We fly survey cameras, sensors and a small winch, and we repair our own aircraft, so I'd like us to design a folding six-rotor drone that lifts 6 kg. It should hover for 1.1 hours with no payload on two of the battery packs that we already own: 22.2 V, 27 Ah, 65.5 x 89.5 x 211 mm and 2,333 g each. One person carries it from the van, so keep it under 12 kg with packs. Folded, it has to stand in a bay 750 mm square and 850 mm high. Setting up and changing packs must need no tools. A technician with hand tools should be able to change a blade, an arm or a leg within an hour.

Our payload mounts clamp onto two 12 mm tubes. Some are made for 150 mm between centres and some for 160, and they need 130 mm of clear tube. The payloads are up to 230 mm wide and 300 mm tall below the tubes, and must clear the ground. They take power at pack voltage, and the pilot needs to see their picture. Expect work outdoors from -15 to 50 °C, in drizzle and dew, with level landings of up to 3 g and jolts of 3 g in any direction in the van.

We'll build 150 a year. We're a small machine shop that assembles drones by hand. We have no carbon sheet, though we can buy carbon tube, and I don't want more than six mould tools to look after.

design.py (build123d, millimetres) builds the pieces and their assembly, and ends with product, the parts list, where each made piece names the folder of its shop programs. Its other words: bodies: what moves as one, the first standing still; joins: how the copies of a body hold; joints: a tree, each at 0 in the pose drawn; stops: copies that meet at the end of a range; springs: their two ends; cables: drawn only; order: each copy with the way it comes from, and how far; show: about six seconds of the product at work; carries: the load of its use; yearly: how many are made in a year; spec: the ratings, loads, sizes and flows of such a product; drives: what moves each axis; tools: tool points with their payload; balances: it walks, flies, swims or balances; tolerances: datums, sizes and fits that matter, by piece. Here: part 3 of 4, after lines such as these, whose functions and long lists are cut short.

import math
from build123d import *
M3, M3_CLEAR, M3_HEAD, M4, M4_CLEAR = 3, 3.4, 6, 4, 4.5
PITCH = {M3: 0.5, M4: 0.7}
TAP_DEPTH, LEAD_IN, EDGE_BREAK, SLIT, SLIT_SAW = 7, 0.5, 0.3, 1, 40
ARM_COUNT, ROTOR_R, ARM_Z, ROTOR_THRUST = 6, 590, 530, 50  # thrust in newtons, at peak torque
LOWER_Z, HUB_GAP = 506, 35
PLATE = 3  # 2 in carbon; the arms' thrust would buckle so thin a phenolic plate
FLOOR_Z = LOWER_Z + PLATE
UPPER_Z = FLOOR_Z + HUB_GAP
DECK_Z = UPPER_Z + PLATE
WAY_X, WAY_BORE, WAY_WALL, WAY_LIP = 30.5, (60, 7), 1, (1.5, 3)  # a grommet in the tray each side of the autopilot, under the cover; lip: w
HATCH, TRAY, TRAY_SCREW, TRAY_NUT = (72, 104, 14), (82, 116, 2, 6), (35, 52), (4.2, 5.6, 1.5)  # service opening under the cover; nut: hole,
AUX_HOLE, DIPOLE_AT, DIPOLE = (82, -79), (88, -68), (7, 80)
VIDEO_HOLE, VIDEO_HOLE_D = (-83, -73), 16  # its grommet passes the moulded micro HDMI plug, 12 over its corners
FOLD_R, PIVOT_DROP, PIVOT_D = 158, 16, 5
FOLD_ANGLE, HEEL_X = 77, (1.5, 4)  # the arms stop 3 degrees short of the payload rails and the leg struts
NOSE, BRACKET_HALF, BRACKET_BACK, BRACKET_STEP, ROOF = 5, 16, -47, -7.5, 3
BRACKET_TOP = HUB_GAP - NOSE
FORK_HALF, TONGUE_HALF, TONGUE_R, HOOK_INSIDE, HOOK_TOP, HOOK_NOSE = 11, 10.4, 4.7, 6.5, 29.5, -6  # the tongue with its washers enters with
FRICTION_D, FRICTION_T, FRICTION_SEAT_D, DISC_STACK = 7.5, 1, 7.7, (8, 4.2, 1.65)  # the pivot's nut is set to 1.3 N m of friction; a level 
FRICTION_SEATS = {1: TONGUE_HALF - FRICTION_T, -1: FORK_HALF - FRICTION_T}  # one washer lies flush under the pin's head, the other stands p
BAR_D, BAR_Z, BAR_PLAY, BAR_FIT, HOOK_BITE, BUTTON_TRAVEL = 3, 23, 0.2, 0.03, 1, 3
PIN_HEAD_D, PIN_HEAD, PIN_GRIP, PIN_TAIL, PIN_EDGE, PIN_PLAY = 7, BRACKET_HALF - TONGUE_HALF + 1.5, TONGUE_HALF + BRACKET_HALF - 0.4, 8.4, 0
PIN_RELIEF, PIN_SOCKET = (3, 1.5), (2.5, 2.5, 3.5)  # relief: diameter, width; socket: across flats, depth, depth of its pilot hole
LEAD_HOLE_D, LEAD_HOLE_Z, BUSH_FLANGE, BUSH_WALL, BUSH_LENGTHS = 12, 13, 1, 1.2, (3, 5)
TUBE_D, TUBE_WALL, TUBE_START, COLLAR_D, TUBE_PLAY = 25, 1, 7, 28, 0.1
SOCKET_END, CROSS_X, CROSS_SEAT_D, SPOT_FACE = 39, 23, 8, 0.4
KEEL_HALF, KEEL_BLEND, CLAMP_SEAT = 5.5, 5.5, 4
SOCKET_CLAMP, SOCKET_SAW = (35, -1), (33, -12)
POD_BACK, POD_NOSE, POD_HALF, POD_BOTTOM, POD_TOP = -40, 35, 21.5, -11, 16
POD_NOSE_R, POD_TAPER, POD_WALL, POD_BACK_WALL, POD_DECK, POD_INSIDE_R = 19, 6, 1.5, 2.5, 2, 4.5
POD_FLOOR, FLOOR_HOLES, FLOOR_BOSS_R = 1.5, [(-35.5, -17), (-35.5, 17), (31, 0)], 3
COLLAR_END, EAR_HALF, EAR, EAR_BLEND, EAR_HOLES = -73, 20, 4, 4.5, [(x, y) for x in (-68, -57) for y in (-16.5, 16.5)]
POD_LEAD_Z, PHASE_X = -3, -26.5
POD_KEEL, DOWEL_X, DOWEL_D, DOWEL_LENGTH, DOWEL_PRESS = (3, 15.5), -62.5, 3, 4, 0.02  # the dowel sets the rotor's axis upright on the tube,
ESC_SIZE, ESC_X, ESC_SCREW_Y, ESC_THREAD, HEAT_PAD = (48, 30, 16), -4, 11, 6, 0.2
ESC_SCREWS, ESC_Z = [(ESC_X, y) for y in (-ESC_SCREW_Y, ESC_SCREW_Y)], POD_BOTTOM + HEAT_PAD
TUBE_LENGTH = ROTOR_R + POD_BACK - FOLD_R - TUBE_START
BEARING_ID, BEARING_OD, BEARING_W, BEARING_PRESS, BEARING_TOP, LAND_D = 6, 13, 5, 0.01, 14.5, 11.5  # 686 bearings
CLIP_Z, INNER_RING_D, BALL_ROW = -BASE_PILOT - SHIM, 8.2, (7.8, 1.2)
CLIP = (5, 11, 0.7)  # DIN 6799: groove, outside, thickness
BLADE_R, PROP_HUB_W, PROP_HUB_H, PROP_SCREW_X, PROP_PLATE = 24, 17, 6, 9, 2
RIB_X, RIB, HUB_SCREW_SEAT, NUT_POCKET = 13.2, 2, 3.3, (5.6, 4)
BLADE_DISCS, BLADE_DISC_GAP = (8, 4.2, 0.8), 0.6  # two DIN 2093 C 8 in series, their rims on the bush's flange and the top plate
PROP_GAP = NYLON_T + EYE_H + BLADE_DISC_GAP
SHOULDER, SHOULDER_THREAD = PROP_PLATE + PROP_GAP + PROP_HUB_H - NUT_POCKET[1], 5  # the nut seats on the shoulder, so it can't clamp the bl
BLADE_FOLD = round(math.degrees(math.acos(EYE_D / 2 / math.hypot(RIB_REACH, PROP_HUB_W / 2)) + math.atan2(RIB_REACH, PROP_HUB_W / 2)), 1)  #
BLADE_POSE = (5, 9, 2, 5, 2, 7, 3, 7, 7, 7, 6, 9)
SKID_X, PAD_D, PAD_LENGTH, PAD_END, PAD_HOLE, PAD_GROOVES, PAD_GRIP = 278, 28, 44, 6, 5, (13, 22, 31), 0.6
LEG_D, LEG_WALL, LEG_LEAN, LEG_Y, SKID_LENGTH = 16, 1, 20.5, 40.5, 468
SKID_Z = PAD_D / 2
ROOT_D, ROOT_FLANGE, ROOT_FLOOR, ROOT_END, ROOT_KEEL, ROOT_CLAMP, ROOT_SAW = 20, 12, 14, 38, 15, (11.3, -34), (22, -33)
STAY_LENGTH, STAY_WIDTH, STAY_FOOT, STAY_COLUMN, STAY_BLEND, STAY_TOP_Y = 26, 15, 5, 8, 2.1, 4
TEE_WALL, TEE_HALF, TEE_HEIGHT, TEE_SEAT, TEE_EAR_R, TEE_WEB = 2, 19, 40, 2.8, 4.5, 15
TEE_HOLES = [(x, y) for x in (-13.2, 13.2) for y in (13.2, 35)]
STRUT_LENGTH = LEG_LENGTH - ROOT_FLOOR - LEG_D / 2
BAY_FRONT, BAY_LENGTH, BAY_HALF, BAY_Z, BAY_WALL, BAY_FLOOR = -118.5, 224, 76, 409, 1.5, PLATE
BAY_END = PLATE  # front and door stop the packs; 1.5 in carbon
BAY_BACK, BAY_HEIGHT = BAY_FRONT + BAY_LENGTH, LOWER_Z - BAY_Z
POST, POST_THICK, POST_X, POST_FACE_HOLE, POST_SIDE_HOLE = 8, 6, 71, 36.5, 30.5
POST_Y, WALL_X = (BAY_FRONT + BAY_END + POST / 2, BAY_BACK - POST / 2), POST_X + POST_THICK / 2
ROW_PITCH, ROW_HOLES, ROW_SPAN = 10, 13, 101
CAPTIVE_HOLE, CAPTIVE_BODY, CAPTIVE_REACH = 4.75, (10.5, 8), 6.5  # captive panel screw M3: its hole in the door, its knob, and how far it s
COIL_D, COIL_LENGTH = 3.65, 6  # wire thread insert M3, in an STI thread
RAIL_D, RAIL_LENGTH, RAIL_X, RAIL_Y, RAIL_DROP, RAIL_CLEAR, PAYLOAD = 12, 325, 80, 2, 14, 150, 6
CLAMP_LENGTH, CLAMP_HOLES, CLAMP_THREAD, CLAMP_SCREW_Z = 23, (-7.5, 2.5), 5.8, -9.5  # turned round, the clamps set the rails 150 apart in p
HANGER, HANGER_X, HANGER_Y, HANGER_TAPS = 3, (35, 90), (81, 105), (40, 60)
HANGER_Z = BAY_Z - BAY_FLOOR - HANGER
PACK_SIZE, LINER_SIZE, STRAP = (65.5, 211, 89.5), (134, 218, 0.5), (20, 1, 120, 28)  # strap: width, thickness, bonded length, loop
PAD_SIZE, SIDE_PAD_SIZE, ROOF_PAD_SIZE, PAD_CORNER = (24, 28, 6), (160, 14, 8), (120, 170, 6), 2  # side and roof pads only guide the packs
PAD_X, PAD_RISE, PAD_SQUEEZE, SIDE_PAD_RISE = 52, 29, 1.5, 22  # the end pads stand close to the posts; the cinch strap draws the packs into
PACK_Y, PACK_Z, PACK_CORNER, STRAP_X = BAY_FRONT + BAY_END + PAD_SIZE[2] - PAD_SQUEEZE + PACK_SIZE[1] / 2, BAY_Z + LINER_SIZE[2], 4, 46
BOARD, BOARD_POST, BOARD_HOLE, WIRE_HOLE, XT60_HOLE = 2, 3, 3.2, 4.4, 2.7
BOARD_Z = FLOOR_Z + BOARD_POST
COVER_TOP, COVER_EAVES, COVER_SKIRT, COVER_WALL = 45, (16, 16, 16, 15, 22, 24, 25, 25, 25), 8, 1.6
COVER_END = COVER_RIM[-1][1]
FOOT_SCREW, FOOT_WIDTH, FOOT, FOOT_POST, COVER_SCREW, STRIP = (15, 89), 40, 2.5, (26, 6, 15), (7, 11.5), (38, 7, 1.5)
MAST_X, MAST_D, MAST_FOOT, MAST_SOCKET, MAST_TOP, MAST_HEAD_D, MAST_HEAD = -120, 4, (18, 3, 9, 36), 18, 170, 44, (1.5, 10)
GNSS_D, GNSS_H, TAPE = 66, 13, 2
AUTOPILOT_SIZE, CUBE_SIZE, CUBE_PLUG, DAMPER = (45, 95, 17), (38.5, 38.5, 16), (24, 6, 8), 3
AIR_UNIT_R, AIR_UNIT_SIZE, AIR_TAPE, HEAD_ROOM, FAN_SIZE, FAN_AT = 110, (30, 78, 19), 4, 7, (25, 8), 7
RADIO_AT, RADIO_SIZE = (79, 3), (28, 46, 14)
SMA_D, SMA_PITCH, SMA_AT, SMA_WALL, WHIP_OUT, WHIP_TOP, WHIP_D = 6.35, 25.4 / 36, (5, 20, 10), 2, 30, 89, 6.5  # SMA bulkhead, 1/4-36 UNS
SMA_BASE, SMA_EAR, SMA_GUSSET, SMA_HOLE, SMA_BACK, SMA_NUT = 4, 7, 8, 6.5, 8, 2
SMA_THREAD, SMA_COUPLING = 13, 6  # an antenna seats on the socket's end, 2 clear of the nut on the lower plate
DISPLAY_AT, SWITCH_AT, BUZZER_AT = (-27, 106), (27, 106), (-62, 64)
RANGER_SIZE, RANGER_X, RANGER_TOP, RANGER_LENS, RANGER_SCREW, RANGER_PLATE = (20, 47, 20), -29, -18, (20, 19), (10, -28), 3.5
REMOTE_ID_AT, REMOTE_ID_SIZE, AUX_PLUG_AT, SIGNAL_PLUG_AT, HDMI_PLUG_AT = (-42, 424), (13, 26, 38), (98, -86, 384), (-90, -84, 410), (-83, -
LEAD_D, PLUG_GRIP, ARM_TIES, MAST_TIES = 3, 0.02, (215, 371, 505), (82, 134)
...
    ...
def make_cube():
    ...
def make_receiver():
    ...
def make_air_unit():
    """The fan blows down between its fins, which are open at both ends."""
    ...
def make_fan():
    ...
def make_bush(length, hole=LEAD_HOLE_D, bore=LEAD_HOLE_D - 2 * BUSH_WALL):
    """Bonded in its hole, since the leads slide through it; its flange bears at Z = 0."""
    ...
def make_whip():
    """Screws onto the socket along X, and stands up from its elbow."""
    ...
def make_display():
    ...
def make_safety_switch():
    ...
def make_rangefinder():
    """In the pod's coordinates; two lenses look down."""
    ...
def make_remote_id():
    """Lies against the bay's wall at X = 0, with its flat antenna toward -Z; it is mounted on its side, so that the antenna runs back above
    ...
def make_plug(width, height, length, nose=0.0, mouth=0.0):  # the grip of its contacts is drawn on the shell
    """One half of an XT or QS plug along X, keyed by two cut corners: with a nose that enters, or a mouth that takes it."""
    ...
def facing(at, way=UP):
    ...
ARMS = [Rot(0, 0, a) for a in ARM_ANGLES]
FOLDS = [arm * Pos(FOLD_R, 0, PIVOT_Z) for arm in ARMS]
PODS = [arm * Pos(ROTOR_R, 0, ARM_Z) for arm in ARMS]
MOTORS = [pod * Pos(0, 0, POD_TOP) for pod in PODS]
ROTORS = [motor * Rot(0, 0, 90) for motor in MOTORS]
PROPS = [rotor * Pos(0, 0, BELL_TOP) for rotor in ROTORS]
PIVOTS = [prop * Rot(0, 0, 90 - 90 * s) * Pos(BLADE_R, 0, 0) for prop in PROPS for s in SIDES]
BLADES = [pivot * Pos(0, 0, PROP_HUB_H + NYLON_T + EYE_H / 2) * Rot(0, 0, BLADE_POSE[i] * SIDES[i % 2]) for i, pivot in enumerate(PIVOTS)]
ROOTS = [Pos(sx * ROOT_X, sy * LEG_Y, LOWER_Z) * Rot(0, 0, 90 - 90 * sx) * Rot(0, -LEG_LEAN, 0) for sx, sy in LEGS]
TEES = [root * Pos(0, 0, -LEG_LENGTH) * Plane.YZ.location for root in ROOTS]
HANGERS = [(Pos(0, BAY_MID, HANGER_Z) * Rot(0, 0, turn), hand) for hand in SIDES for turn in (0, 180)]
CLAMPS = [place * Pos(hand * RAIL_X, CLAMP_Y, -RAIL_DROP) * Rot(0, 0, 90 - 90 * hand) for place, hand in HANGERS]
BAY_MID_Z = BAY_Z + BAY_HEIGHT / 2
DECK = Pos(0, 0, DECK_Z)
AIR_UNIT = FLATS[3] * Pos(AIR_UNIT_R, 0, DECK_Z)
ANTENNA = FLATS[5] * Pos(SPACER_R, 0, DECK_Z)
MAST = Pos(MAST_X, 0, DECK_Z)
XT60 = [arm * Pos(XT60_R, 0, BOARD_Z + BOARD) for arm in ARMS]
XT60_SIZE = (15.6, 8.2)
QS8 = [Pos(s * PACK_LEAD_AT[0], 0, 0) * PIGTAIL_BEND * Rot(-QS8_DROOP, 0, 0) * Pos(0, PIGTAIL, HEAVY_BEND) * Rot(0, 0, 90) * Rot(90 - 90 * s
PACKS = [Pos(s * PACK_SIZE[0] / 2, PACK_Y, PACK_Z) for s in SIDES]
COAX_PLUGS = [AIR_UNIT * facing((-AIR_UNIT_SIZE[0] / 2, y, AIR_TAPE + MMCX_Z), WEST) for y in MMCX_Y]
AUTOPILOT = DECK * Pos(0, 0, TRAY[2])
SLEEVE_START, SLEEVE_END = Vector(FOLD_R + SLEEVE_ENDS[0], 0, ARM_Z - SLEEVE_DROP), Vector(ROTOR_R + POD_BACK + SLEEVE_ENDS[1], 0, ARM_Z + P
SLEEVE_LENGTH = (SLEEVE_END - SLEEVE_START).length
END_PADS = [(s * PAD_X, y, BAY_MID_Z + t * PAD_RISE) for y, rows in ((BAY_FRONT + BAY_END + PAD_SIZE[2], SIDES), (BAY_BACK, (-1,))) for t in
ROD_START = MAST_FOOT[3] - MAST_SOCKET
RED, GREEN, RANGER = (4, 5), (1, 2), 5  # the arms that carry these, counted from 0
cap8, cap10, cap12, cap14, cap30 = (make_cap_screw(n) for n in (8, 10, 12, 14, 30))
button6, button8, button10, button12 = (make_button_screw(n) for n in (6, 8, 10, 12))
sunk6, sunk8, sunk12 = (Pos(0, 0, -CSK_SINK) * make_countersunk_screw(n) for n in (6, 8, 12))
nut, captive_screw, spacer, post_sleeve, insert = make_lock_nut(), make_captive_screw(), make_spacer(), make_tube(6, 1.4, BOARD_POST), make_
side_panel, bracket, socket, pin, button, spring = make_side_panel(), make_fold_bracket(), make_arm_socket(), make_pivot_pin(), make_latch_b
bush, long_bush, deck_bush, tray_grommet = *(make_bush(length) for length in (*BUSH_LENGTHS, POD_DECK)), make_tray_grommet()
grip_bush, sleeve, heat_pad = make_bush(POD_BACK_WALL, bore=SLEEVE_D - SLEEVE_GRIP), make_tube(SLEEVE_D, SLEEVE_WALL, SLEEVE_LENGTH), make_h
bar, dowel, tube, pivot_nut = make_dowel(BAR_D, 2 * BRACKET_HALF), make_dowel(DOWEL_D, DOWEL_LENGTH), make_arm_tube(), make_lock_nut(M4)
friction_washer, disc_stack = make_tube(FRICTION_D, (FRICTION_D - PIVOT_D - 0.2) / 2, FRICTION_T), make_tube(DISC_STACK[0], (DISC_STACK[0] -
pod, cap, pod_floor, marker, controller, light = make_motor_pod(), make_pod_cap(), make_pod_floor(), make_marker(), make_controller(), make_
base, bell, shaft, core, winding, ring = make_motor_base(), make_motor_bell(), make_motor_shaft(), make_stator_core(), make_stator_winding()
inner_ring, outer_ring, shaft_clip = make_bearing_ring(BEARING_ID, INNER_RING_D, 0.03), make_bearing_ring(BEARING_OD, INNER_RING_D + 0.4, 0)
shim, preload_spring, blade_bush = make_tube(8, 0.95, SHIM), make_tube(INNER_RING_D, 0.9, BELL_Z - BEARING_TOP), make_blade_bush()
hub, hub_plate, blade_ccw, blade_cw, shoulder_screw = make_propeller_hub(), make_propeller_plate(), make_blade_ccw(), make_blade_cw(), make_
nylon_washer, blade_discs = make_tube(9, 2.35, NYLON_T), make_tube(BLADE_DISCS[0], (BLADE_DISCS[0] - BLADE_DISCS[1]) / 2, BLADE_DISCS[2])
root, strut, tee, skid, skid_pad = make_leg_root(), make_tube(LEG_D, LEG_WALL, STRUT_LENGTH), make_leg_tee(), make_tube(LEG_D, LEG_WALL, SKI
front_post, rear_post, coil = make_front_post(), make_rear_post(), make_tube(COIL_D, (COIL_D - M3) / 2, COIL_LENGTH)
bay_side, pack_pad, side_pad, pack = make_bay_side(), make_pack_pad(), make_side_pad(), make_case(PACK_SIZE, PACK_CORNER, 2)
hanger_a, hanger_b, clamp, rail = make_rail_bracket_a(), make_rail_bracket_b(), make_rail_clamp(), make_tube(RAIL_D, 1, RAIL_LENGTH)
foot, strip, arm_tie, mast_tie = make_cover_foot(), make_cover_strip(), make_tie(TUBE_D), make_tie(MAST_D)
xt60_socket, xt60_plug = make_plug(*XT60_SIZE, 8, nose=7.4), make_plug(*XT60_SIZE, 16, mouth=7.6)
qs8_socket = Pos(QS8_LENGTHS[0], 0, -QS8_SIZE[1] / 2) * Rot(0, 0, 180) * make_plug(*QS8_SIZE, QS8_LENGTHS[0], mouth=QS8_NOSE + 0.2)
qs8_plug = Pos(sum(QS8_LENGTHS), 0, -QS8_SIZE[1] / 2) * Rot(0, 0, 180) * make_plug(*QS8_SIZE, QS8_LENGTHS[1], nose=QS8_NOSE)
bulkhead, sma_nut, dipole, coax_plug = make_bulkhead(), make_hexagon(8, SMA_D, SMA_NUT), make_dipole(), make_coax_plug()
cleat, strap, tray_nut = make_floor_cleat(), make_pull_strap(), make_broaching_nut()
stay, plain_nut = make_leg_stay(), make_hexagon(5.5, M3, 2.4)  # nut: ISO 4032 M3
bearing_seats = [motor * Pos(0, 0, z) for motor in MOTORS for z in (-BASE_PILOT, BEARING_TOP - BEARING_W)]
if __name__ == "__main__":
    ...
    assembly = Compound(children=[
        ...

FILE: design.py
        *[(facing((x, y, UPPER_Z), DOWN) if k in OVER_BAY else Pos(x, y, FLOOR_Z)) * spacer for k, (x, y) in enumerate(SPACERS)],  # Hub spacer
        *[Pos(*SPACERS[k], DECK_Z) * nut for k in OVER_BAY],  # Spacer nut
        *[facing((*SPACERS[k], LOWER_Z), DOWN) * sunk8 for k in OVER_BAY],  # Spacer foot screw, thread lock
        *[Pos(*SPACERS[k], DECK_Z) * cap8 for k in OVER_LEGS],  # Spacer screw, thread lock
        Pos(*AUX_HOLE, FLOOR_Z) * bush,  # Plate grommet-1
        Pos(*VIDEO_HOLE, FLOOR_Z) * make_bush(PLATE, VIDEO_HOLE_D, VIDEO_HOLE_D - 2 * BUSH_WALL),  # Video grommet-1
        *[fold * bracket for fold in FOLDS],  # Fold bracket
        *[facing((x, y, LOWER_Z), DOWN) * cap8 for x, y in BRACKET_SCREWS],  # Lower plate screw, thread lock
        *[Pos(x, y, DECK_Z) * cap8 for x, y in BRACKET_SCREWS + STAY_TOPS],  # Upper plate screw, thread lock
        *[fold * facing((0, TONGUE_HALF, 0), NORTH) * pin for fold in FOLDS],  # Pivot pin
        *[fold * facing((0, -BRACKET_HALF, 0), SOUTH) * disc_stack for fold in FOLDS],  # Pivot spring
        *[fold * facing((0, -BRACKET_HALF - DISC_STACK[2], 0), SOUTH) * pivot_nut for fold in FOLDS],  # Pivot nut, thread lock
        *[fold * facing((0, s * FRICTION_SEATS[s], 0), (0, s, 0)) * friction_washer for fold in FOLDS for s in SIDES],  # Friction washer
        *[fold * Pos(0, 0, BAR_Z) * button for fold in FOLDS],  # Latch button
        *[fold * facing((0, -BRACKET_HALF, BAR_Z), NORTH) * bar for fold in FOLDS],  # Latch bar
        *[fold * Pos(0, 0, BRACKET_TOP + ROOF) * spring for fold in FOLDS],  # Latch spring
        *[fold * socket for fold in FOLDS],  # Arm socket
        *[fold * facing((SOCKET_CLAMP[0], -CLAMP_SEAT, SOCKET_CLAMP[1]), SOUTH) * cap10 for fold in FOLDS],  # Socket screw, thread lock
        *[fold * facing((CROSS_X, SPOT_FACE - COLLAR_D / 2, PIVOT_DROP), SOUTH) * cap30 for fold in FOLDS],  # Cross bolt, thread lock
        *[fold * facing((CROSS_X, COLLAR_D / 2 - SPOT_FACE, PIVOT_DROP), NORTH) * plain_nut for fold in FOLDS],  # Cross bolt nut
        *[fold * Pos(TUBE_START, 0, PIVOT_DROP) * Rot(0, 90, 0) * tube for fold in FOLDS],  # Arm tube
        *[place * pod for place in PODS],  # Motor pod
        *[place * Pos(DOWEL_X, 0, -POD_KEEL[1]) * dowel for place in PODS],  # Pod dowel
        *[place * cap for place in PODS],  # Pod cap
        *[fold * facing((-NOSE, 0, LEAD_HOLE_Z), EAST) * long_bush for fold in FOLDS],  # Bracket grommet
        *[fold * facing((TUBE_START, 0, LEAD_HOLE_Z), EAST) * bush for fold in FOLDS],  # Socket grommet
        *[motor * facing((PHASE_X, 0, -POD_DECK), DOWN) * deck_bush for motor in MOTORS],  # Pod grommet
        *[place * facing((POD_BACK + POD_BACK_WALL, 0, POD_LEAD_Z), EAST) * grip_bush for place in PODS],  # Lead grommet
        *[arm * facing(SLEEVE_START, SLEEVE_END - SLEEVE_START) * sleeve for arm in ARMS],  # Lead sleeve
        *[place * Pos(x, y, SLIT / 2 + EAR) * cap10 for place in PODS for x, y in EAR_HOLES],  # Pod cap screw, thread lock
        *[place * Pos(0, 0, POD_BOTTOM - POD_FLOOR) * pod_floor for place in PODS],  # Pod floor
        *[place * facing((x, y, POD_BOTTOM - POD_FLOOR), DOWN) * button6 for k, place in enumerate(PODS) for x, y in FLOOR_HOLES[2 * (k == RANGER):]],  # Pod floor screw, thread lock
        *[place * Pos(ESC_X, 0, POD_BOTTOM) * heat_pad for place in PODS],  # Thermal pad
        *[place * Pos(ESC_X, 0, ESC_Z) * controller for place in PODS],  # Speed controller
        *[place * facing((x, y, POD_BOTTOM - POD_FLOOR), DOWN) * button6 for place in PODS for x, y in ESC_SCREWS],  # Controller screw, thread lock
        *[place * Pos(0, 0, POD_BOTTOM - POD_FLOOR) * light for place in PODS],  # Navigation light
        *[PODS[k] * Pos(0, 0, POD_BOTTOM) * marker for k in RED],  # Front marker
        *[PODS[k] * Pos(0, 0, POD_BOTTOM) * marker for k in GREEN],  # Rear marker
        *[motor * facing((x, y, -POD_DECK), DOWN) * cap8 for motor in MOTORS for x, y in MOTOR_HOLES],  # Motor screw, thread lock
        *[motor * base for motor in MOTORS],  # Motor base
        *[motor * core for motor in MOTORS],  # Stator core
        *[motor * winding for motor in MOTORS],  # Stator winding
        *[seat * outer_ring for seat in bearing_seats],  # Bearing outer ring
        *[seat * inner_ring for seat in bearing_seats],  # Bearing inner ring
        *[rotor * bell for rotor in ROTORS],  # Motor bell

        *[rotor * ring for rotor in ROTORS],  # Magnet ring
        *[rotor * shaft for rotor in ROTORS],  # Motor shaft
        *[rotor * Pos(0, 0, BEARING_TOP) * preload_spring for rotor in ROTORS],  # Preload spring
        *[rotor * Pos(0, 0, CLIP_Z) * shim for rotor in ROTORS],  # Preload shim
        *[rotor * Pos(0, 0, CLIP_Z - CLIP[2]) * shaft_clip for rotor in ROTORS],  # Shaft clip
        *[prop * hub for prop in PROPS],  # Propeller hub
        *[prop * Pos(s * PROP_SCREW_X, 0, HUB_SCREW_SEAT) * cap8 for prop in PROPS for s in SIDES],  # Propeller screw, thread lock
        *[prop * Pos(0, 0, PROP_HUB_H + PROP_GAP) * hub_plate for prop in PROPS],  # Propeller plate
        *[place * blade_ccw for i, place in enumerate(BLADES) if i % 4 < 2],  # Blade CCW
        *[place * blade_cw for i, place in enumerate(BLADES) if i % 4 > 1],  # Blade CW
        *[place * blade_bush for place in BLADES],  # Blade bush
        *[pivot * Pos(0, 0, PROP_HUB_H) * nylon_washer for pivot in PIVOTS],  # Blade washer
        *[pivot * Pos(0, 0, PROP_HUB_H + PROP_GAP - BLADE_DISCS[2]) * blade_discs for pivot in PIVOTS],  # Blade spring
        *[pivot * Pos(0, 0, PROP_HUB_H + PROP_GAP + PROP_PLATE) * shoulder_screw for pivot in PIVOTS],  # Blade screw
        *[pivot * Pos(0, 0, NUT_POCKET[1]) * Rot(180, 0, 0) * nut for pivot in PIVOTS],  # Blade nut
        *[place * root for place in ROOTS],  # Leg root
        *[Pos(x, y, FLOOR_Z) * cap8 for x, y in ROOT_SCREWS],  # Root screw, thread lock
        *[Pos(x, y, FLOOR_Z) * stay for x, y in STAYS],  # Leg stay
        *[Pos(x, y, FLOOR_Z + STAY_FOOT) * cap14 for x, y in STAY_SCREWS],  # Stay screw, thread lock
        *[place * facing((ROOT_CLAMP[0], -CLAMP_SEAT, ROOT_CLAMP[1]), SOUTH) * cap10 for place in ROOTS],  # Strut screw, thread lock
        *[place * Pos(0, 0, -ROOT_FLOOR - STRUT_LENGTH) * strut for place in ROOTS],  # Leg strut
        *[place * tee for place in TEES],  # Leg tee
        *[place * Pos(x, y, TEE_SEAT) * cap10 for place in TEES for x, y in TEE_HOLES],  # Tee bolt
        *[place * facing((x, y, -TEE_SEAT), DOWN) * nut for place in TEES for x, y in TEE_HOLES],  # Tee nut
        *[facing((s * SKID_X, -SKID_LENGTH / 2, SKID_Z), NORTH) * skid for s in SIDES],  # Skid
        *[facing((sx * SKID_X, sy * (SKID_LENGTH / 2 + PAD_END), SKID_Z), (0, -sy, 0)) * skid_pad for sx, sy in LEGS],  # Skid pad
        *[Pos(x, y, BAY_MID_Z) * Rot(0, 180 * (x < 0), 0) * front_post for x, y in POSTS[:2]],  # Front post
        *[Pos(x, y, BAY_MID_Z) * rear_post for x, y in POSTS[2:]],  # Rear post
        *[facing((x, BAY_BACK - 0.5, BAY_MID_Z + z), SOUTH) * coil for x, z in FACE_HOLES],  # Door insert
        *[Pos(x, y, FLOOR_Z) * cap8 for x, y in POSTS],  # Post screw, thread lock
        *[Plane.YZ.offset(x).location * Pos(SIDE_CENTRE, BAY_MID_Z) * bay_side for x in (WALL_X, -WALL_X - BAY_WALL)],  # Bay side
        Pos(0, BAY_FRONT + BAY_END, BAY_MID_Z) * Rot(90, 0, 0) * make_bay_front(),  # Bay front-1
        Pos(0, BAY_BACK + BAY_END, BAY_MID_Z) * Rot(90, 0, 0) * make_bay_door(),  # Bay door-1
        Pos(0, BAY_CENTRE, BAY_Z - BAY_FLOOR) * make_bay_floor(),  # Bay floor-1
        *[facing((s * (WALL_X + BAY_WALL), SIDE_CENTRE + y, BAY_MID_Z + z), (s, 0, 0)) * button6 for s in SIDES for y, z in SIDE_HOLES],  # Wall screw, thread lock
        *[facing((x, BAY_FRONT, BAY_MID_Z + z), SOUTH) * button8 for x, z in FACE_HOLES],  # Front screw, thread lock
        *[facing((x, BAY_BACK + BAY_END, BAY_MID_Z + z), NORTH) * captive_screw for x, z in FACE_HOLES],  # Door screw
        *[Pos(x, y, BAY_Z) * cleat for x, y in CLEATS],  # Floor cleat
        *[facing((s * (WALL_X + BAY_WALL), SIDE_CENTRE + y, BAY_MID_Z + z), (s, 0, 0)) * button6 for s in SIDES for y, z in CLEAT_SCREWS],  # Cleat screw, thread lock
        *[facing((x, y, BAY_Z - BAY_FLOOR), DOWN) * button8 for x, y in CLEATS[:2] + POSTS[2:]],  # Floor screw, thread lock
        *[place * hanger_a for place, _ in HANGERS[:2]],  # Rail bracket A
        *[place * hanger_b for place, _ in HANGERS[2:]],  # Rail bracket B
        *[place * Pos(hand * x, ROW_SPAN, HANGER + BAY_FLOOR) * sunk6 for place, hand in HANGERS for x in HANGER_TAPS],  # Bracket screw, thread lock
        *[place * facing((hand * POST_X, ROW_SPAN, 0), DOWN) * button12 for place, hand in HANGERS],  # Corner screw, thread lock
        *[place * clamp for place in CLAMPS],  # Rail clamp
        *[place * Pos(x, 0, RAIL_DROP + HANGER) * sunk8 for place in CLAMPS for x in CLAMP_HOLES],  # Clamp fixing screw, thread lock
        *[place * facing((CLAMP_SEAT, 0, CLAMP_SCREW_Z), EAST) * cap10 for place in CLAMPS],  # Rail screw, thread lock
        *[facing((s * RAIL_X, RAIL_Y - RAIL_LENGTH / 2, HANGER_Z - RAIL_DROP), NORTH) * rail for s in SIDES],  # Payload rail
        Pos(0, PACK_Y, BAY_Z) * make_bay_liner(),  # Bay liner-1
        Pos(0, 0, LOWER_Z - ROOF_PAD_SIZE[2]) * make_roof_pad(),  # Roof pad-1
        *[Pos(at) * Rot(90, 0, 0) * pack_pad for at in END_PADS],  # Pack pad
        *[Plane.YZ.offset(x).location * Pos(BAY_CENTRE, BAY_MID_Z + s * SIDE_PAD_RISE) * side_pad for x in (WALL_X - SIDE_PAD_SIZE[2], -WALL_X) for s in SIDES],  # Side pad
        *[place * pack for place in PACKS],  # Battery pack
        *[Pos(s * STRAP_X, PACK_Y + PACK_SIZE[1] / 2, PACK_Z + PACK_SIZE[2]) * strap for s in SIDES],  # Pull strap
        Pos(0, 0, BAY_MID_Z) * make_cinch_strap(),  # Cinch strap-1
        Pos(0, 0, BOARD_Z) * make_main_board(),  # Distribution board-1
        Pos(0, 0, BOARD_Z) * make_battery_board(),  # Battery board-1
        *[Pos(x, y, FLOOR_Z) * post_sleeve for x, y in BOARD_POSTS],  # Board post
        *[facing((x, y, LOWER_Z), DOWN) * sunk12 for x, y in BOARD_POSTS],  # Board bolt
        *[Pos(x, y, BOARD_Z + BOARD) * nut for x, y in BOARD_POSTS],  # Board nut
        *[place * xt60_socket for place in XT60],  # Arm lead socket
        *[place * Pos(8, 0, 0) * xt60_plug for place in XT60],  # Arm lead plug
        *[place * qs8_socket for place in QS8],  # Battery socket
        *[place * qs8_plug for place in QS8],  # Battery plug
        DECK * make_autopilot_tray(),  # Autopilot tray-1
        *[AUTOPILOT * Pos(s * WAY_X, 0) * tray_grommet for s in SIDES],  # Tray grommet
        *[Pos(x, y, UPPER_Z) * tray_nut for x, y in TRAY_SCREWS],  # Tray nut
        *[AUTOPILOT * Pos(x, y) * button8 for x, y in TRAY_SCREWS],  # Tray screw, thread lock
        AUTOPILOT * make_autopilot_pad(),  # Autopilot pad-1
        AUTOPILOT * Pos(0, 0, DAMPER) * make_autopilot(),  # Autopilot carrier-1
        AUTOPILOT * Pos(0, 0, DAMPER + AUTOPILOT_SIZE[2]) * make_cube(),  # Autopilot module-1
        DECK * make_cover(),  # Cover-1
        *[DECK * Rot(0, 0, turn) * foot for turn in (0, 180)],  # Cover foot
        *[DECK * Pos(0, s * FOOT_SCREW[1], FOOT) * strip for s in SIDES],  # Cover strip
        *[DECK * Pos(x, y, FOOT + STRIP[2]) * cap12 for x, y in FOOT_SCREWS],  # Foot bolt
        *[facing((x, y, UPPER_Z), DOWN) * nut for x, y in FOOT_SCREWS],  # Foot nut
        *[DECK * facing((sx * COVER_SCREW[0], sy * (COVER_END - COVER_WALL), COVER_SCREW[1]), (0, sy, 0)) * insert for sy in SIDES for sx in SIDES],  # Cover insert
        *[DECK * facing((sx * COVER_SCREW[0], sy * COVER_END, COVER_SCREW[1]), (0, sy, 0)) * button6 for sy in SIDES for sx in SIDES],  # Cover screw, thread lock
        MAST * make_mast_foot(),  # Mast foot-1
        MAST * facing((0, 0, -PLATE), DOWN) * make_button_screw(10, M4),  # Mast screw, thread lock-1
        MAST * Pos(0, 0, ROD_START) * make_tube(MAST_D, 1, MAST_TOP - ROD_START),  # Mast rod-1
        MAST * Pos(0, 0, MAST_TOP) * make_mast_head(),  # Mast head-1
        MAST * Pos(0, 0, MAST_TOP) * make_tube(MAST_HEAD_D - 2, 6, TAPE),  # Receiver tape-1
        MAST * Pos(0, 0, MAST_TOP + TAPE) * make_receiver(),  # Satellite receiver-1
        *[MAST * Pos(0, 0, z) * mast_tie for z in MAST_TIES],  # Mast tie
        AIR_UNIT * make_air_unit_pad(),  # Air unit pad-1
        AIR_UNIT * Pos(0, 0, AIR_TAPE) * make_air_unit(),  # Air unit-1
        AIR_UNIT * Pos(0, FAN_AT, AIR_TAPE + AIR_UNIT_SIZE[2]) * make_fan(),  # Air unit fan-1
        *[place * coax_plug for place in COAX_PLUGS],  # Coax plug
        DECK * Pos(*RADIO_AT) * make_case(RADIO_SIZE, 2, 1),  # Telemetry radio-1
        ANTENNA * make_antenna_bracket(),  # Antenna bracket-1
        *[Pos(x, y, DECK_Z + SMA_BASE) * cap12 for x, y in ANTENNA_BOLTS],  # Antenna bracket bolt
        *[facing((x, y, UPPER_Z), DOWN) * nut for x, y in ANTENNA_BOLTS],  # Antenna bracket nut
        *[place * bulkhead for place in (ANTENNA * facing(SMA_AT, EAST), *[facing((x, y, FLOOR_Z), DOWN) for x, y in DIPOLES])],  # Antenna socket
        *[place * sma_nut for place in (ANTENNA * facing(SMA_AT, EAST) * Pos(0, 0, SMA_WALL), *[facing((x, y, LOWER_Z), DOWN) for x, y in DIPOLES])],  # Antenna nut
        *[facing((x, y, FLOOR_Z - SMA_THREAD + SMA_COUPLING), DOWN) * dipole for x, y in DIPOLES],  # Link antenna
        ANTENNA * Pos(SMA_AT) * make_whip(),  # Whip antenna-1
        DECK * Pos(*DISPLAY_AT) * make_display(),  # Status display-1
        DECK * Pos(*SWITCH_AT) * make_safety_switch(),  # Safety switch-1
        DECK * Pos(*BUZZER_AT) * make_case((16, 16, 6), 7.5, 1),  # Buzzer-1
        PODS[RANGER] * make_rangefinder_bracket(),  # Rangefinder bracket-1
        PODS[RANGER] * make_rangefinder(),  # Rangefinder-1
        *[PODS[RANGER] * facing((x, y, POD_BOTTOM - POD_FLOOR - RANGER_PLATE), DOWN) * button10 for x, y in FLOOR_HOLES[:2]],  # Rangefinder bracket screw, thread lock
        *[PODS[RANGER] * facing((RANGER_X + RANGER_SIZE[0] / 2 + RANGER_PLATE, s * RANGER_SCREW[0], RANGER_SCREW[1]), EAST) * button8 for s in SIDES],  # Rangefinder screw, thread lock
        *[ARMS[RANGER] * Pos(r, 0, ARM_Z) * Rot(0, 90, 0) * arm_tie for r in ARM_TIES],  # Arm tie
        Pos(WALL_X + BAY_WALL, *REMOTE_ID_AT) * Rot(90, 0, 0) * make_remote_id(),  # Remote ID module-1
        Pos(AUX_PLUG_AT) * Rot(0, 0, -60) * Rot(0, 90, 0) * Pos(-8, 0, -XT60_SIZE[1] / 2) * make_plug(*XT60_SIZE, 8, nose=7.4),  # Auxiliary plug-1
        Pos(SIGNAL_PLUG_AT) * make_case((3, 8, 14), 0.5),  # Payload signal plug-1
        Pos(HDMI_PLUG_AT) * make_case((6, 11, 18), 1),  # Payload video plug-1
    ])


# ---------------------------------------------------------------- product

def copies(piece, count, first=1):
    return [f"{piece}-{first + i}" for i in range(count)]


def share(piece, k, count=1):
    """The copies that belong to arm or leg k, counted from 0, where each has so many."""
    return copies(piece, count, k * count + 1)


def one(piece, k):
    return f"{piece}-{k + 1}"


def point(place, *xyz):
    return [round(v, 3) for v in (place * Pos(*xyz)).position]


def along(place, way):
    return [round(v, 5) for v in (place * Pos(way)).position - place.position]


def made(folder, material, finish, **more):
    return {"folder": folder, "material": material, "finish": finish, **more}


def bought(name, finish, grams, material="plastic", **more):
    return {"bought": name, "finish": finish, "material": material, "grams": grams, **more}


def carbon_tube(d, length, wall=1, work="cut to length"):
    return bought(f"roll-wrapped carbon fibre tube {d} x {d - 2 * wall}, {work}, {length:.0f} long", CARBON, round(math.pi * (d - wall) * wall * length * 0.00155, 1), "carbon fibre")


def thread(male, start, end, d=M3, pitch=0.5):
    return {"male": male, "d": d, "pitch": pitch, "from": list(start), "to": list(end)}


ALUMINIUM, STRONG_ALUMINIUM, STAINLESS, HARD_STAINLESS, BRASS = "aluminium 6061-T6", "aluminium 7075-T6", "stainless steel 303", "stainless steel 420", "brass C360"
LAMINATE, FILLED_NYLON = "phenolic laminate", "PA6-GF30"
ANODISED, CARBON, BLACK = "black anodised", "#1e1e20 plastic", "black plastic"
LOCKED = ", thread lock"
STANDARD = {
    "ISO4762 M3x8": [f"{n} screw{LOCKED}" for n in ("Spacer", "Lower plate", "Upper plate", "Motor", "Propeller", "Root", "Post")],
    "ISO4762 M3x10": [f"{n} screw{LOCKED}" for n in ("Socket", "Pod cap", "Strut", "Rail")] + ["Tee bolt"],
    "ISO4762 M3x12": ["Foot bolt", "Antenna bracket bolt"], "ISO4762 M3x14": [f"Stay screw{LOCKED}"],
    "ISO4762 M3x30": [f"Cross bolt{LOCKED}"], "ISO4032 M3": ["Cross bolt nut"],  # a pin against the tube's twist, drawn up only snug
    "ISO7380 M3x6": [f"{n} screw{LOCKED}" for n in ("Pod floor", "Controller", "Wall", "Cleat", "Cover")],
    "ISO7380 M3x8": [f"{n} screw{LOCKED}" for n in ("Floor", "Front", "Tray", "Rangefinder")],
    "ISO7380 M3x10": [f"Rangefinder bracket screw{LOCKED}"], "ISO7380 M3x12": [f"Corner screw{LOCKED}"],
    "ISO7380 M4x10": [f"Mast screw{LOCKED}"],
    "ISO10642 M3x6": [f"Bracket screw{LOCKED}"], "ISO10642 M3x8": [f"{n} screw{LOCKED}" for n in ("Clamp fixing", "Spacer foot")], "ISO10642 M3x12": ["Board bolt"],
    "ISO10511 M3": [f"{n} nut" for n in ("Spacer", "Blade", "Tee", "Board", "Foot", "Antenna bracket")], "ISO10511 M4": [f"Pivot nut{LOCKED}"],  # bonded once set, since the pin may turn with the arm
    "DIN6799 5": ["Shaft clip"], "NYLON M4": ["Blade washer"], "ISO2338 3x4": ["Pod dowel"],
    "BEARING 686": ["Bearing outer ring", "Bearing inner ring"], "INSERT M3x4": ["Cover insert"]}
STATOR = "frameless brushless outrunner motor 6007, 320 rpm/V, 22.2 V 900 W: wound stator, 24 slots"

PIECES = {
    "Lower plate": made("lower_plate", LAMINATE, CARBON), "Upper plate": made("upper_plate", LAMINATE, CARBON), "Autopilot tray": made("autopilot_tray", LAMINATE, CARBON),
    "Side panel": made("side_panel", "ASA", BLACK), "Rear panel": made("rear_panel", "PA12", BLACK),
    "Fold bracket": made("fold_bracket", STRONG_ALUMINIUM, ANODISED), "Arm socket": made("arm_socket", STRONG_ALUMINIUM, ANODISED),
    "Pivot pin": made("pivot_pin", HARD_STAINLESS, "stainless steel", threads=[thread(True, (0, 0, -PIN_GRIP - PIN_RELIEF[1]), (0, 0, -PIN_GRIP - PIN_TAIL), M4, PITCH[M4])]),
    "Latch button": made("latch_button", STAINLESS, "stainless steel"),
    "Latch spring": made("latch_spring", "stainless steel 304", "stainless steel"),
    "Motor pod": made("motor_pod", ALUMINIUM, ANODISED), "Pod cap": made("pod_cap", ALUMINIUM, ANODISED), "Pod floor": made("pod_floor", ALUMINIUM, ANODISED),
    "Front marker": made("marker", "PA12", "#f02a30 plastic"), "Rear marker": made("marker", "PA12", "#18a558 plastic"),
    "Motor base": made("motor_base", ALUMINIUM, ANODISED), "Motor bell": made("motor_bell", STRONG_ALUMINIUM, ANODISED), "Motor shaft": made("motor_shaft", HARD_STAINLESS, "stainless steel"),
    "Propeller hub": made("propeller_hub", ALUMINIUM, ANODISED), "Propeller plate": made("propeller_plate", ALUMINIUM, ANODISED),
    "Blade CCW": made("blade_ccw", FILLED_NYLON, "#2c2c30 plastic"), "Blade CW": made("blade_cw", FILLED_NYLON, "#2c2c30 plastic"), "Blade bush": made("blade_bush", BRASS, "brass"),
    "Leg root": made("leg_root", ALUMINIUM, ANODISED), "Leg stay": made("leg_stay", STRONG_ALUMINIUM, ANODISED),
    "Leg tee": made("leg_tee", FILLED_NYLON, BLACK), "Skid pad": made("skid_pad", "rubber EPDM", "black rubber"),
    "Front post": made("front_post", ALUMINIUM, ANODISED),
    "Rear post": made("rear_post", ALUMINIUM, ANODISED, threads=[thread(False, *[(0, t * POST / 2, s * POST_FACE_HOLE) for t in SIDES], COIL_D) for s in SIDES]),
    "Bay side": made("bay_side", LAMINATE, CARBON), "Bay front": made("bay_front", LAMINATE, CARBON),
    "Bay door": made("bay_door", LAMINATE, CARBON), "Bay floor": made("bay_floor", LAMINATE, CARBON), "Floor cleat": made("floor_cleat", ALUMINIUM, ANODISED),
    "Rail bracket A": made("rail_bracket_a", ALUMINIUM, ANODISED), "Rail bracket B": made("rail_bracket_b", ALUMINIUM, ANODISED), "Rail clamp": made("rail_clamp", ALUMINIUM, ANODISED),
    "Bay liner": made("bay_liner", "PET", BLACK), "Roof pad": made("roof_pad", "foam", "black foam"), "Pack pad": made("pack_pad", "foam", "black foam"), "Side pad": made("side_pad", "foam", "black foam"),
    "Autopilot pad": made("autopilot_pad", "foam", "black foam"), "Air unit pad": made("air_unit_pad", "foam", "black foam"),
    "Distribution board": made("distribution_board", "FR4", "green"), "Battery board": made("battery_board", "FR4", "green"),
    "Cover": made("cover", "PA12", BLACK), "Cover foot": made("cover_foot", "PA12", BLACK), "Cover strip": made("cover_strip", ALUMINIUM, "aluminium"),
    "Mast foot": made("mast_foot", ALUMINIUM, ANODISED), "Mast head": made("mast_head", ALUMINIUM, ANODISED),
    "Antenna bracket": made("antenna_bracket", "PA12", BLACK), "Rangefinder bracket": made("rangefinder_bracket", "PA12", BLACK),
    **{piece: {"bought": size, **({"finish": "stainless steel"} if size.startswith(("ISO", "DIN")) else {})} for size, pieces in STANDARD.items() for piece in pieces},
    "Arm tube": carbon_tube(TUBE_D, TUBE_LENGTH, work="cut and drilled"), "Leg strut": carbon_tube(LEG_D, STRUT_LENGTH), "Skid": carbon_tube(LEG_D, SKID_LENGTH),
    "Payload rail": carbon_tube(RAIL_D, RAIL_LENGTH), "Mast rod": carbon_tube(MAST_D, MAST_TOP - ROD_START),
    "Latch bar": bought("ISO 8734 dowel pin 3 m6 x 32, hardened stainless steel C1", "stainless steel", 1.8, "stainless steel 420"),
    "Hub spacer": bought("hexagon standoff M3 x 35, male-female, stud with thread lock", ANODISED, 2.4, "aluminium", threads=[thread(True, (0, 0, 0), (0, 0, -8)), thread(False, (0, 0, HUB_GAP), (0, 0, HUB_GAP - 10))]),
    "Blade screw": bought("low-head shoulder screw 4 x 12, M3, hardened stainless steel", "stainless steel", 2, "stainless steel 420", threads=[thread(True, (0, 0, -SHOULDER), (0, 0, -SHOULDER - SHOULDER_THREAD))]),
    "Door screw": bought("captive knurled panel screw M3, spring-loaded, with flare-in retainer for a hole of 4.75", "aluminium", 2.5, "stainless steel", threads=[thread(True, (0, 0, -BAY_END), (0, 0, -BAY_END - CAPTIVE_REACH))]),
    "Door insert": bought("screw-locking stainless wire thread insert M3 x 6, DIN 8140 B", "stainless steel", 0.1, "stainless steel", threads=[thread(male, (0, 0, 0), (0, 0, COIL_LENGTH), d) for male, d in ((True, COIL_D), (False, M3))]),
    "Cinch strap": bought("hook-and-loop battery cinch strap 25 x 800, aramid webbing with steel ring", "black fabric", 18, "fabric"),
    "Board post": bought("nylon spacer 3.2 x 6 x 3", BLACK, 0.1, "PA6"),
    **{f"{n} grommet": bought(f"open EPDM cable grommet for a hole of {hole}, {length} long", "black rubber", 0.2, "rubber EPDM") for n, hole, length in (
        ("Bracket", LEAD_HOLE_D, BUSH_LENGTHS[1]), ("Socket", LEAD_HOLE_D, BUSH_LENGTHS[0]), ("Pod", LEAD_HOLE_D, POD_DECK), ("Plate", LEAD_HOLE_D, PLATE), ("Video", VIDEO_HOLE_D, PLATE))},
    "Lead grommet": bought("EPDM cable grommet for a hole of 12, gripping a cable of 8", "black rubber", 0.3, "rubber EPDM"),
    "Tray grommet": bought("oblong EPDM cable grommet with raised lip, for a slot 62 x 9", "black rubber", 1.5, "rubber EPDM"),
    "Lead sleeve": bought(f"abrasion-proof heat-shrink fabric sleeve 12 to 6, {SLEEVE_LENGTH:.0f} long", "black fabric", 3, "fabric"),
    "Thermal pad": bought("graphite thermal pad 48 x 30 x 0.2, punched, 5 W/m K through", "dark grey paint", 0.3, "graphite"),
    "Blade spring": bought("two stainless disc springs DIN 2093 C 8 in series, 0.9 high, 33 N at a height of 0.6", "steel", 0.1, "stainless spring steel 301", flexible=True),  # drawn as one flat ring
    "Preload spring": bought("three-turn flat-wire wave spring for a shaft of 6, 4 high, 18 N at a height of 2", "steel", 0.1, "stainless spring steel 301"),  # drawn as a ring of its fitted height
    "Preload shim": bought("solid shim ring 6 x 8 x 0.5", "steel", 0.1, "stainless steel"),
    "Pivot spring": bought("four nested stainless disc springs DIN 2093 A 8, 1.8 high, 840 N at a height of 1.65", "stainless steel", 0.5, "stainless spring steel 301"),  # drawn as one flat ring
    "Friction washer": bought("fabric laminate friction washer 5.2 x 7.5 x 1", BLACK, 0.03, "phenolic laminate"),
    "Tray nut": bought("broaching nut M3 for laminates, for a hole of 4.2", "stainless steel", 0.3, "stainless steel", threads=[thread(False, (0, 0, -TRAY_NUT[2]), (0, 0, TRAY_NUT[2]))]),
    "Pull strap": bought("self-adhesive battery pull strap with sewn loop, webbing 20 x 1", "black fabric", 3, "fabric"),
    "Stator core": bought(STATOR, "dark grey paint", 48, "steel"), "Stator winding": bought(STATOR, "copper", 36, "copper"),
    "Magnet ring": bought("frameless brushless outrunner motor 6007: rotor ring with 28 magnets", "black paint", 34, "steel"),
    "Speed controller": bought("brushless speed controller 60 A, 22.2 V, sensorless, with current limit, 5 V output and heat sink with tapped base plate", ANODISED, 38, "aluminium",
                               threads=[thread(False, *[(0, s * ESC_SCREW_Y, z) for z in (0, ESC_THREAD)]) for s in SIDES]),
    "Navigation light": bought("LED navigation light 5 V 0.5 W", "white plastic", 2),
    "Battery pack": bought("lithium-ion battery pack 6S 22.2 V 27 Ah, with protection, fuse and thermistor", "#23262d plastic", 2333),
    "Arm lead socket": bought("XT60PW-F board socket, 60 A", "yellow plastic", 3.5), "Arm lead plug": bought("XT60 plug, 60 A", "yellow plastic", 3.5),
    "Battery socket": bought("QS8-S anti-spark cable socket, 150 A", BLACK, 17), "Battery plug": bought("QS8-S anti-spark plug, 150 A", BLACK, 15),
    "Auxiliary plug": bought("XT60 cable socket, 60 A", "yellow plastic", 3.5), "Payload signal plug": bought("keyed servo socket, 3 ways", BLACK, 0.5),
    "Payload video plug": bought("micro HDMI plug", BLACK, 2), "Coax plug": bought("MMCX coaxial plug", "brass", 0.5, "brass"),
    "Link antenna": bought("2.4 GHz dipole antenna with SMA plug", BLACK, 6, threads=[thread(False, (0, 0, 0), (0, 0, SMA_COUPLING), SMA_D, SMA_PITCH)]),
    "Autopilot carrier": bought("autopilot carrier board with air-traffic receiver, 5 V 0.5 W", BLACK, 41),
    "Autopilot module": bought("autopilot module with inertial sensors and 80-pin plug, 5 V 2 W", "orange plastic", 32),
    "Satellite receiver": bought("GNSS receiver with compass, 5 V 0.6 W", BLACK, 49), "Receiver tape": bought("ring of double-sided foam tape 42 x 30 x 2", "black foam", 0.5, "foam"),
    "Air unit": bought("2.4 GHz video and control radio in a finned case, 12 V 4 W", "#1f6f9c paint", 68, "aluminium"), "Air unit fan": bought("fan 25 x 25 x 8, 12 V 0.5 W", BLACK, 6),
    "Telemetry radio": bought("915 MHz telemetry radio, 5 V 1 W", BLACK, 16),
    "Antenna socket": bought("SMA bulkhead socket, thread 13 long", "brass", 4, "brass", threads=[thread(True, (0, 0, 0), (0, 0, SMA_THREAD), SMA_D, SMA_PITCH)]),
    "Antenna nut": bought("SMA thin nut", "brass", 0.4, "brass", threads=[thread(False, (0, 0, 0), (0, 0, 2), SMA_D, SMA_PITCH)]),
    "Whip antenna": bought("915 MHz whip antenna with SMA elbow", BLACK, 9, threads=[thread(False, (SMA_THREAD - SMA_COUPLING, 0, 0), (SMA_THREAD, 0, 0), SMA_D, SMA_PITCH)]),
    "Status display": bought("OLED status display, 5 V 0.1 W", BLACK, 5), "Safety switch": bought("safety push switch module, 3.3 V", BLACK, 2), "Buzzer": bought("piezo buzzer, 5 V", BLACK, 2),
    "Rangefinder": bought("laser rangefinder 0 to 40 m, 5 V 0.7 W", BLACK, 22,
                          threads=[thread(False, *[(RANGER_X + RANGER_SIZE[0] / 2 - depth, s * RANGER_SCREW[0], RANGER_SCREW[1]) for depth in (0, TAP_DEPTH)]) for s in SIDES]),
    "Remote ID module": bought("remote identification radio with flat antenna, 5 V 0.5 W", BLACK, 20),
    "Arm tie": bought("cable tie 2.5 x 140", BLACK, 0.3, "PA6", flexible=True), "Mast tie": bought("cable tie 2.5 x 100", BLACK, 0.1, "PA6", flexible=True),
}

EACH_ARM = range(ARM_COUNT)
MARKERS = {**dict(zip(RED, copies("Front marker", 2))), **dict(zip(GREEN, copies("Rear marker", 2)))}
RANGER_PARTS = ["Rangefinder bracket-1", "Rangefinder-1", *copies(f"Rangefinder bracket screw{LOCKED}", 2), *copies(f"Rangefinder screw{LOCKED}", 2), *copies("Arm tie", len(ARM_TIES))]


def blades(k):
    return share("Blade CW" if k % 2 else "Blade CCW", k // 2, 2)


def floor_screws(k):
    return copies(f"Pod floor screw{LOCKED}", 1 if k == RANGER else 3, 3 * k + 1)


bodies, joins, joints, stops, springs, drives = {"frame": ["Lower plate-1"]}, [], [], [], [], []
for k in EACH_ARM:
    n, fold = k + 1, FOLDS[k]
    bodies[f"arm {n}"] = [
        *(one(p, k) for p in ("Arm socket", f"Socket screw{LOCKED}", f"Cross bolt{LOCKED}", "Cross bolt nut", "Arm tube", "Motor pod", "Pod cap", "Pod floor", "Speed controller", "Navigation light", "Motor base", "Stator core", "Stator winding",
                              "Socket grommet", "Pod grommet", "Lead grommet", "Lead sleeve", "Pod dowel", "Thermal pad")), *share(f"Controller screw{LOCKED}", k, 2),
        *share("Friction washer", k, 2), *share(f"Pod cap screw{LOCKED}", k, 4), *floor_screws(k), *share(f"Motor screw{LOCKED}", k, 4), *share("Bearing outer ring", k, 2), *([MARKERS[k]] if k in MARKERS else []), *(RANGER_PARTS if k == RANGER else [])]
    bodies[f"button {n}"] = [one("Latch button", k), one("Latch bar", k)]
    bodies[f"rotor {n}"] = [*(one(p, k) for p in ("Motor bell", "Magnet ring", "Motor shaft", "Preload spring", "Preload shim", "Shaft clip", "Propeller hub", "Propeller plate")),
                            *(c for p in ("Bearing inner ring", f"Propeller screw{LOCKED}", "Blade washer", "Blade spring", "Blade screw", "Blade nut") for c in share(p, k, 2))]
    joins += [[one(a, k), one(b, k), how] for a, b, how in (
        ("Latch bar", "Latch button", "glue"), ("Pod dowel", "Motor pod", "press"), ("Arm tube", "Arm socket", "clamp"), ("Arm tube", "Motor pod", "clamp"), ("Arm tube", "Pod cap", "clamp"),
        ("Lead grommet", "Motor pod", "glue"), ("Lead sleeve", "Lead grommet", "press"), ("Navigation light", "Pod floor", "glue"), ("Stator core", "Motor base", "glue"), ("Magnet ring", "Motor bell", "glue"),
        ("Motor shaft", "Motor bell", "press"), ("Arm lead plug", "Arm lead socket", "press"),
        ("Bracket grommet", "Fold bracket", "glue"), ("Socket grommet", "Arm socket", "glue"), ("Pod grommet", "Motor pod", "glue"))]
    joins += [[ring, one("Motor base", k), "press"] for ring in share("Bearing outer ring", k, 2)] + [[washer, one("Arm socket", k), "glue"] for washer in share("Friction washer", k, 2)]
    joins += [[one("Arm lead socket", k), "Distribution board-1", "solder"]] + ([[MARKERS[k], one("Motor pod", k), "glue"]] if k in MARKERS else [])
    joints += [
        {"name": f"button {n}", "type": "slide", "on": "frame", "moves": f"button {n}", "at": point(fold, 0, 0, BAR_Z), "axis": list(DOWN), "range": [0, BUTTON_TRAVEL]},
        {"name": f"fold {n}", "type": "hinge", "on": "frame", "moves": f"arm {n}", "at": point(fold, 0, 0, 0), "axis": along(fold, NORTH), "range": [0, FOLD_ANGLE],
         "after": {f"button {n}": BUTTON_TRAVEL}, "holds_by": [one("Latch bar", k), one("Arm socket", k)]},
        {"name": f"rotor {n}", "type": "hinge", "on": f"arm {n}", "moves": f"rotor {n}", "at": point(MOTORS[k], 0, 0, BEARING_TOP / 2), "axis": list(DOWN if k % 2 else UP)}]
    stops += [{"joint": f"button {n}", "at": at, "between": [one("Latch bar", k), one("Fold bracket", k)]} for at in (0, BUTTON_TRAVEL)]
    stops += [{"joint": f"fold {n}", "at": at, "between": [one("Arm socket", k), one("Fold bracket", k)]} for at in (0, FOLD_ANGLE)]
    springs.append({"copy": one("Latch spring", k), "from": ["frame", point(fold, 0, 0, BRACKET_TOP + ROOF)], "to": [f"button {n}", point(fold, 0, 0, BAR_Z + BUTTON_NECK)]})
    drives.append({"joint": f"rotor {n}", "by": [one("Stator core", k), one("Magnet ring", k)], "rated": 0.8, "peak": 1.4, "speed": 36000, "brake": False})  # against its propeller, peak torque gives 4800 rpm and 50 N
    for i, (s, letter) in enumerate(zip(SIDES, "ab")):
        name, limits = f"blade {n}{letter}", [end * BLADE_FOLD - s * BLADE_POSE[2 * k + i] for end in (-1, 1)]
        bodies[name] = [blades(k)[i], one("Blade bush", 2 * k + i)]
        joins.append([*bodies[name], "overmould"])
        joints.append({"name": name, "type": "hinge", "on": f"rotor {n}", "moves": name, "at": point(BLADES[2 * k + i], 0, 0, 0), "axis": list(UP), "range": limits,
                       "holds_by": [one("Blade spring", 2 * k + i), one("Blade bush", 2 * k + i)]})
        stops += [{"joint": name, "at": at, "between": [blades(k)[i], one("Propeller hub", k)]} for at in limits]

for i in range(len(LEGS)):
    joins += [[one("Leg strut", i), one("Leg root", i), "clamp"], [one("Skid pad", i), one("Skid", i // 2), "press"], [one("Cover insert", i), one("Cover foot", i // 2), "press"]]
    joins += [[tube_name, one("Leg tee", i), "clamp"] for tube_name in (one("Leg strut", i), one("Skid", i // 2))]
    joins += [[one("Rail clamp", i), one("Payload rail", int(CLAMPS[i].position.X < 0)), "clamp"]]
joins += [[one(a, i), one(b, i), how] for a, b, how in (("Battery plug", "Battery socket", "press"), ("Pull strap", "Battery pack", "glue")) for i in range(2)]
joins += [[plug, "Air unit-1", "press"] for plug in copies("Coax plug", 2)] + [[tray_nut_name, "Upper plate-1", "press"] for tray_nut_name in copies("Tray nut", 4)]
joins += [[f"{a}-1", f"{b}-1", "glue"] for a, b in (
    ("Bay liner", "Bay floor"), ("Roof pad", "Lower plate"), ("Autopilot pad", "Autopilot tray"), ("Autopilot carrier", "Autopilot pad"), ("Mast rod", "Mast foot"), ("Mast rod", "Mast head"), ("Receiver tape", "Mast head"),
    ("Satellite receiver", "Receiver tape"), ("Air unit pad", "Upper plate"), ("Air unit", "Air unit pad"), ("Air unit fan", "Air unit"), ("Telemetry radio", "Upper plate"),
    ("Status display", "Upper plate"), ("Safety switch", "Upper plate"), ("Buzzer", "Upper plate"), ("Remote ID module", "Bay side"), ("Plate grommet", "Lower plate"), ("Video grommet", "Lower plate"))]
joins += [[pad_name, wall, "glue"] for pad_name, wall in zip(copies("Pack pad", 6), ["Bay front-1"] * 4 + ["Bay door-1"] * 2)] + [[screw, "Bay door-1", "press"] for screw in copies("Door screw", 4)]
joins += [[one("Side pad", i), one("Bay side", i // 2), "glue"] for i in range(4)] + [[grommet, "Autopilot tray-1", "glue"] for grommet in copies("Tray grommet", 2)]
joins += [["Cinch strap-1", held, "tie"] for held in copies("Front post", 2) + copies("Battery pack", 2)]
joins += [["Autopilot module-1", "Autopilot carrier-1", "press"]]  # plugged in and held by four screws of its own
joins += [[tie, "Mast rod-1", "tie"] for tie in copies("Mast tie", 2)] + [[tie, one("Arm tube", RANGER), "tie"] for tie in copies("Arm tie", 3)]


def put(names, way=None, travel=30, place=Location()):
    return {"put": [names] if isinstance(names, str) else names, **({"from": along(place, way), "travel": travel} if way else {})}


def group(name, *steps):
    return {"group": name, "steps": list(steps)}


def arm_steps(k):  # the leads are drawn through tube and grommets before the socket is pinned; they have no step
    """Motor, pod, tube and fold of one arm, built on the bench."""
    n, arm = k + 1, ARMS[k]
    rings = list(zip(share("Bearing outer ring", k, 2), share("Bearing inner ring", k, 2)))
    ranger = [put("Rangefinder bracket-1", DOWN), put(copies(f"Rangefinder bracket screw{LOCKED}", 2), DOWN), put("Rangefinder-1", DOWN, 40),
              put(copies(f"Rangefinder screw{LOCKED}", 2), EAST, 15, arm), {"put": copies("Arm tie", 3), "in_place": "tied"}]
    return [
        group(f"bell {n}", put(one("Motor bell", k)), put(one("Motor shaft", k), UP), put(one("Magnet ring", k), DOWN), put(one("Preload spring", k), DOWN)),  # then balanced to G6.3 with putty, which isn't drawn
        group(f"motor {n}", put(one("Motor base", k)), put(list(rings[0]), DOWN), put(list(rings[1]), UP), put([one("Stator core", k), one("Stator winding", k)], UP),
              put(f"@bell {n}", UP), put(one("Preload shim", k), DOWN), put(one("Shaft clip", k), WEST, 30, ROTORS[k])),
        group(f"floor {n}", put(one("Pod floor", k)), put(one("Thermal pad", k), UP), put(one("Speed controller", k), UP), put(share(f"Controller screw{LOCKED}", k, 2), DOWN), put(one("Navigation light", k), DOWN)),
        group(f"socket {n}", put(one("Arm socket", k)), put(one("Socket grommet", k), EAST, 40, arm), *(put(washer, way, 10, arm) for washer, way in zip(share("Friction washer", k, 2), (NORTH, SOUTH)))),
        group(f"arm {n}", put(one("Motor pod", k)), put(one("Pod dowel", k), DOWN), put(one("Pod grommet", k), DOWN), put(one("Lead grommet", k), EAST, 10, arm),
              *([put(MARKERS[k], EAST, 30, arm)] if k in MARKERS else []), put(f"@motor {n}", UP), put(share(f"Motor screw{LOCKED}", k, 4), DOWN, 40),
              put(f"@floor {n}", DOWN), put(floor_screws(k), DOWN), put(one("Arm tube", k), UP), put(one("Pod cap", k), UP), put(share(f"Pod cap screw{LOCKED}", k, 4), UP), {"put": [one("Lead sleeve", k)], "in_place": "threaded"},
              put(f"@socket {n}", WEST, 50, arm), put(one(f"Cross bolt{LOCKED}", k), SOUTH, 45, arm), put(one("Cross bolt nut", k), NORTH, 20, arm),
              put(one(f"Socket screw{LOCKED}", k), SOUTH, 25, arm), *(ranger if k == RANGER else [])),
        group(f"bracket {n}", put(one("Fold bracket", k)), put(one("Bracket grommet", k), EAST, 20, arm), put(one("Latch spring", k), UP), put(one("Latch button", k), UP),
              put(one("Latch bar", k), SOUTH, 45, arm), {**put(f"@arm {n}", EAST, 30, arm), "aside": {name: [0, 0, -BUTTON_TRAVEL] for name in bodies[f"button {n}"]}},
              put(one("Pivot pin", k), NORTH, 45, arm), put(one("Pivot spring", k), SOUTH, 15, arm), put(one(f"Pivot nut{LOCKED}", k), SOUTH, 15, arm))]


def propeller_steps(k):  # blades are weighed and paired, and the propeller is balanced with tape on the lighter, which isn't drawn
    pair = lambda piece: share(piece, k, 2)
    moulded = [group(f"{blade} with bush", put(bush_name), put(blade, DOWN, 10)) for blade, bush_name in zip(blades(k), pair("Blade bush"))]
    return [*moulded, group(f"propeller {k + 1}", put(one("Propeller hub", k)), put(pair("Blade washer"), UP), put([f"@{g['group']}" for g in moulded], UP), put(pair("Blade spring"), UP),
                            put(one("Propeller plate", k), UP), put(pair("Blade nut"), DOWN), put(pair("Blade screw"), UP)), put(f"@propeller {k + 1}", UP), put(pair(f"Propeller screw{LOCKED}"), UP)]


def leg_steps(side):
    """Two struts on one skid."""
    steps = [put(one("Skid", side))]
    for i in (2 * side, 2 * side + 1):
        steps += [put(one("Leg tee", i), (0, LEGS[i][1], 0), SKID_LENGTH / 2), put(one("Leg strut", i), UP, 40, ROOTS[i]), put(share("Tee bolt", i, 4), UP, 20, TEES[i]),
                  put(share("Tee nut", i, 4), DOWN, 20, TEES[i]), put(one("Skid pad", i), (0, LEGS[i][1], 0), 50), put(one("Leg root", i), UP, 40, ROOTS[i]),
                  put(one(f"Strut screw{LOCKED}", i), SOUTH, 20, ROOTS[i])]
    return [group(f"leg {side + 1}", *steps), put(f"@leg {side + 1}", DOWN), put(share(f"Root screw{LOCKED}", side, 2), UP),
            put(share("Leg stay", side, 2), UP, 45), put(share(f"Stay screw{LOCKED}", side, 4), UP, 45)]


ORDER = [
    put("Lower plate-1"), put(["Plate grommet-1", "Video grommet-1"], UP), put(copies("Front post", 2), DOWN),
    *(step for i in range(2) for step in (group(f"post {i + 1}", put(one("Rear post", i)), put(share("Door insert", i, 2), NORTH, 10)), put(f"@post {i + 1}", DOWN))), put(copies(f"Post screw{LOCKED}", 4), UP),
    group("distribution", put("Distribution board-1"), put(copies("Arm lead socket", 6), UP)),
    put(copies("Board post", 6), UP), put("@distribution", UP), put("Battery board-1", UP), put(copies("Board bolt", 6), DOWN), put(copies("Board nut", 6), UP),
    put(copies("Antenna socket", 2, 2), UP), put(copies("Antenna nut", 2, 2), DOWN),
    *(step for k in EACH_ARM for step in (*arm_steps(k), put(f"@bracket {k + 1}", UP, 50), put(share(f"Lower plate screw{LOCKED}", k, 4), DOWN, 15), put(one("Arm lead plug", k), EAST, 9, ARMS[k]))),
    put(["Hub spacer-2", "Hub spacer-5"], UP), put(copies(f"Spacer foot screw{LOCKED}", 2), DOWN), put("Roof pad-1", DOWN),
    group("front wall", put("Bay front-1"), put(copies("Pack pad", 4), NORTH)), put("@front wall", DOWN, 110), put(copies(f"Front screw{LOCKED}", 4), SOUTH, 12),
    *(step for i, way in enumerate((EAST, WEST)) for step in (
        group(f"side {i + 1}", put(one("Bay side", i)), put(share("Side pad", i, 2), (-way[0], 0, 0))), put(f"@side {i + 1}", DOWN, 110), put(share(f"Wall screw{LOCKED}", i, 4), way, 12))),
    *(step for i, name in enumerate(copies("Rail bracket A", 2) + copies("Rail bracket B", 2)) for step in (
        group(f"corner {i + 1}", put(name), put(one("Rail clamp", i), DOWN), put(share(f"Clamp fixing screw{LOCKED}", i, 2), UP)),)),
    group("bay floor", put("Bay floor-1"), put([f"@corner {i + 1}" for i in range(4)], DOWN), put(copies(f"Bracket screw{LOCKED}", 8), UP),
          put(copies("Floor cleat", 4), UP), put(copies(f"Floor screw{LOCKED}", 2) + [f"Corner screw{LOCKED}-{i}" for i in (1, 3)], DOWN), put("Bay liner-1", UP)),
    put("@bay floor", DOWN), put(copies(f"Floor screw{LOCKED}", 2, 3) + [f"Corner screw{LOCKED}-{i}" for i in (2, 4)], DOWN),
    *(put(share(f"Cleat screw{LOCKED}", i, 2), way, 12) for i, way in enumerate((EAST, WEST))),
    put(copies("Payload rail", 2), SOUTH, 330), *(put(one(f"Rail screw{LOCKED}", i), EAST, 20, CLAMPS[i]) for i in range(4)),
    *leg_steps(0), *leg_steps(1), put([f"Hub spacer-{i}" for i in (1, 3, 4, 6)], UP),
    put(copies("Side panel", 5) + ["Rear panel-1"], UP, 45), put(copies("Battery socket", 2), NORTH, 20),
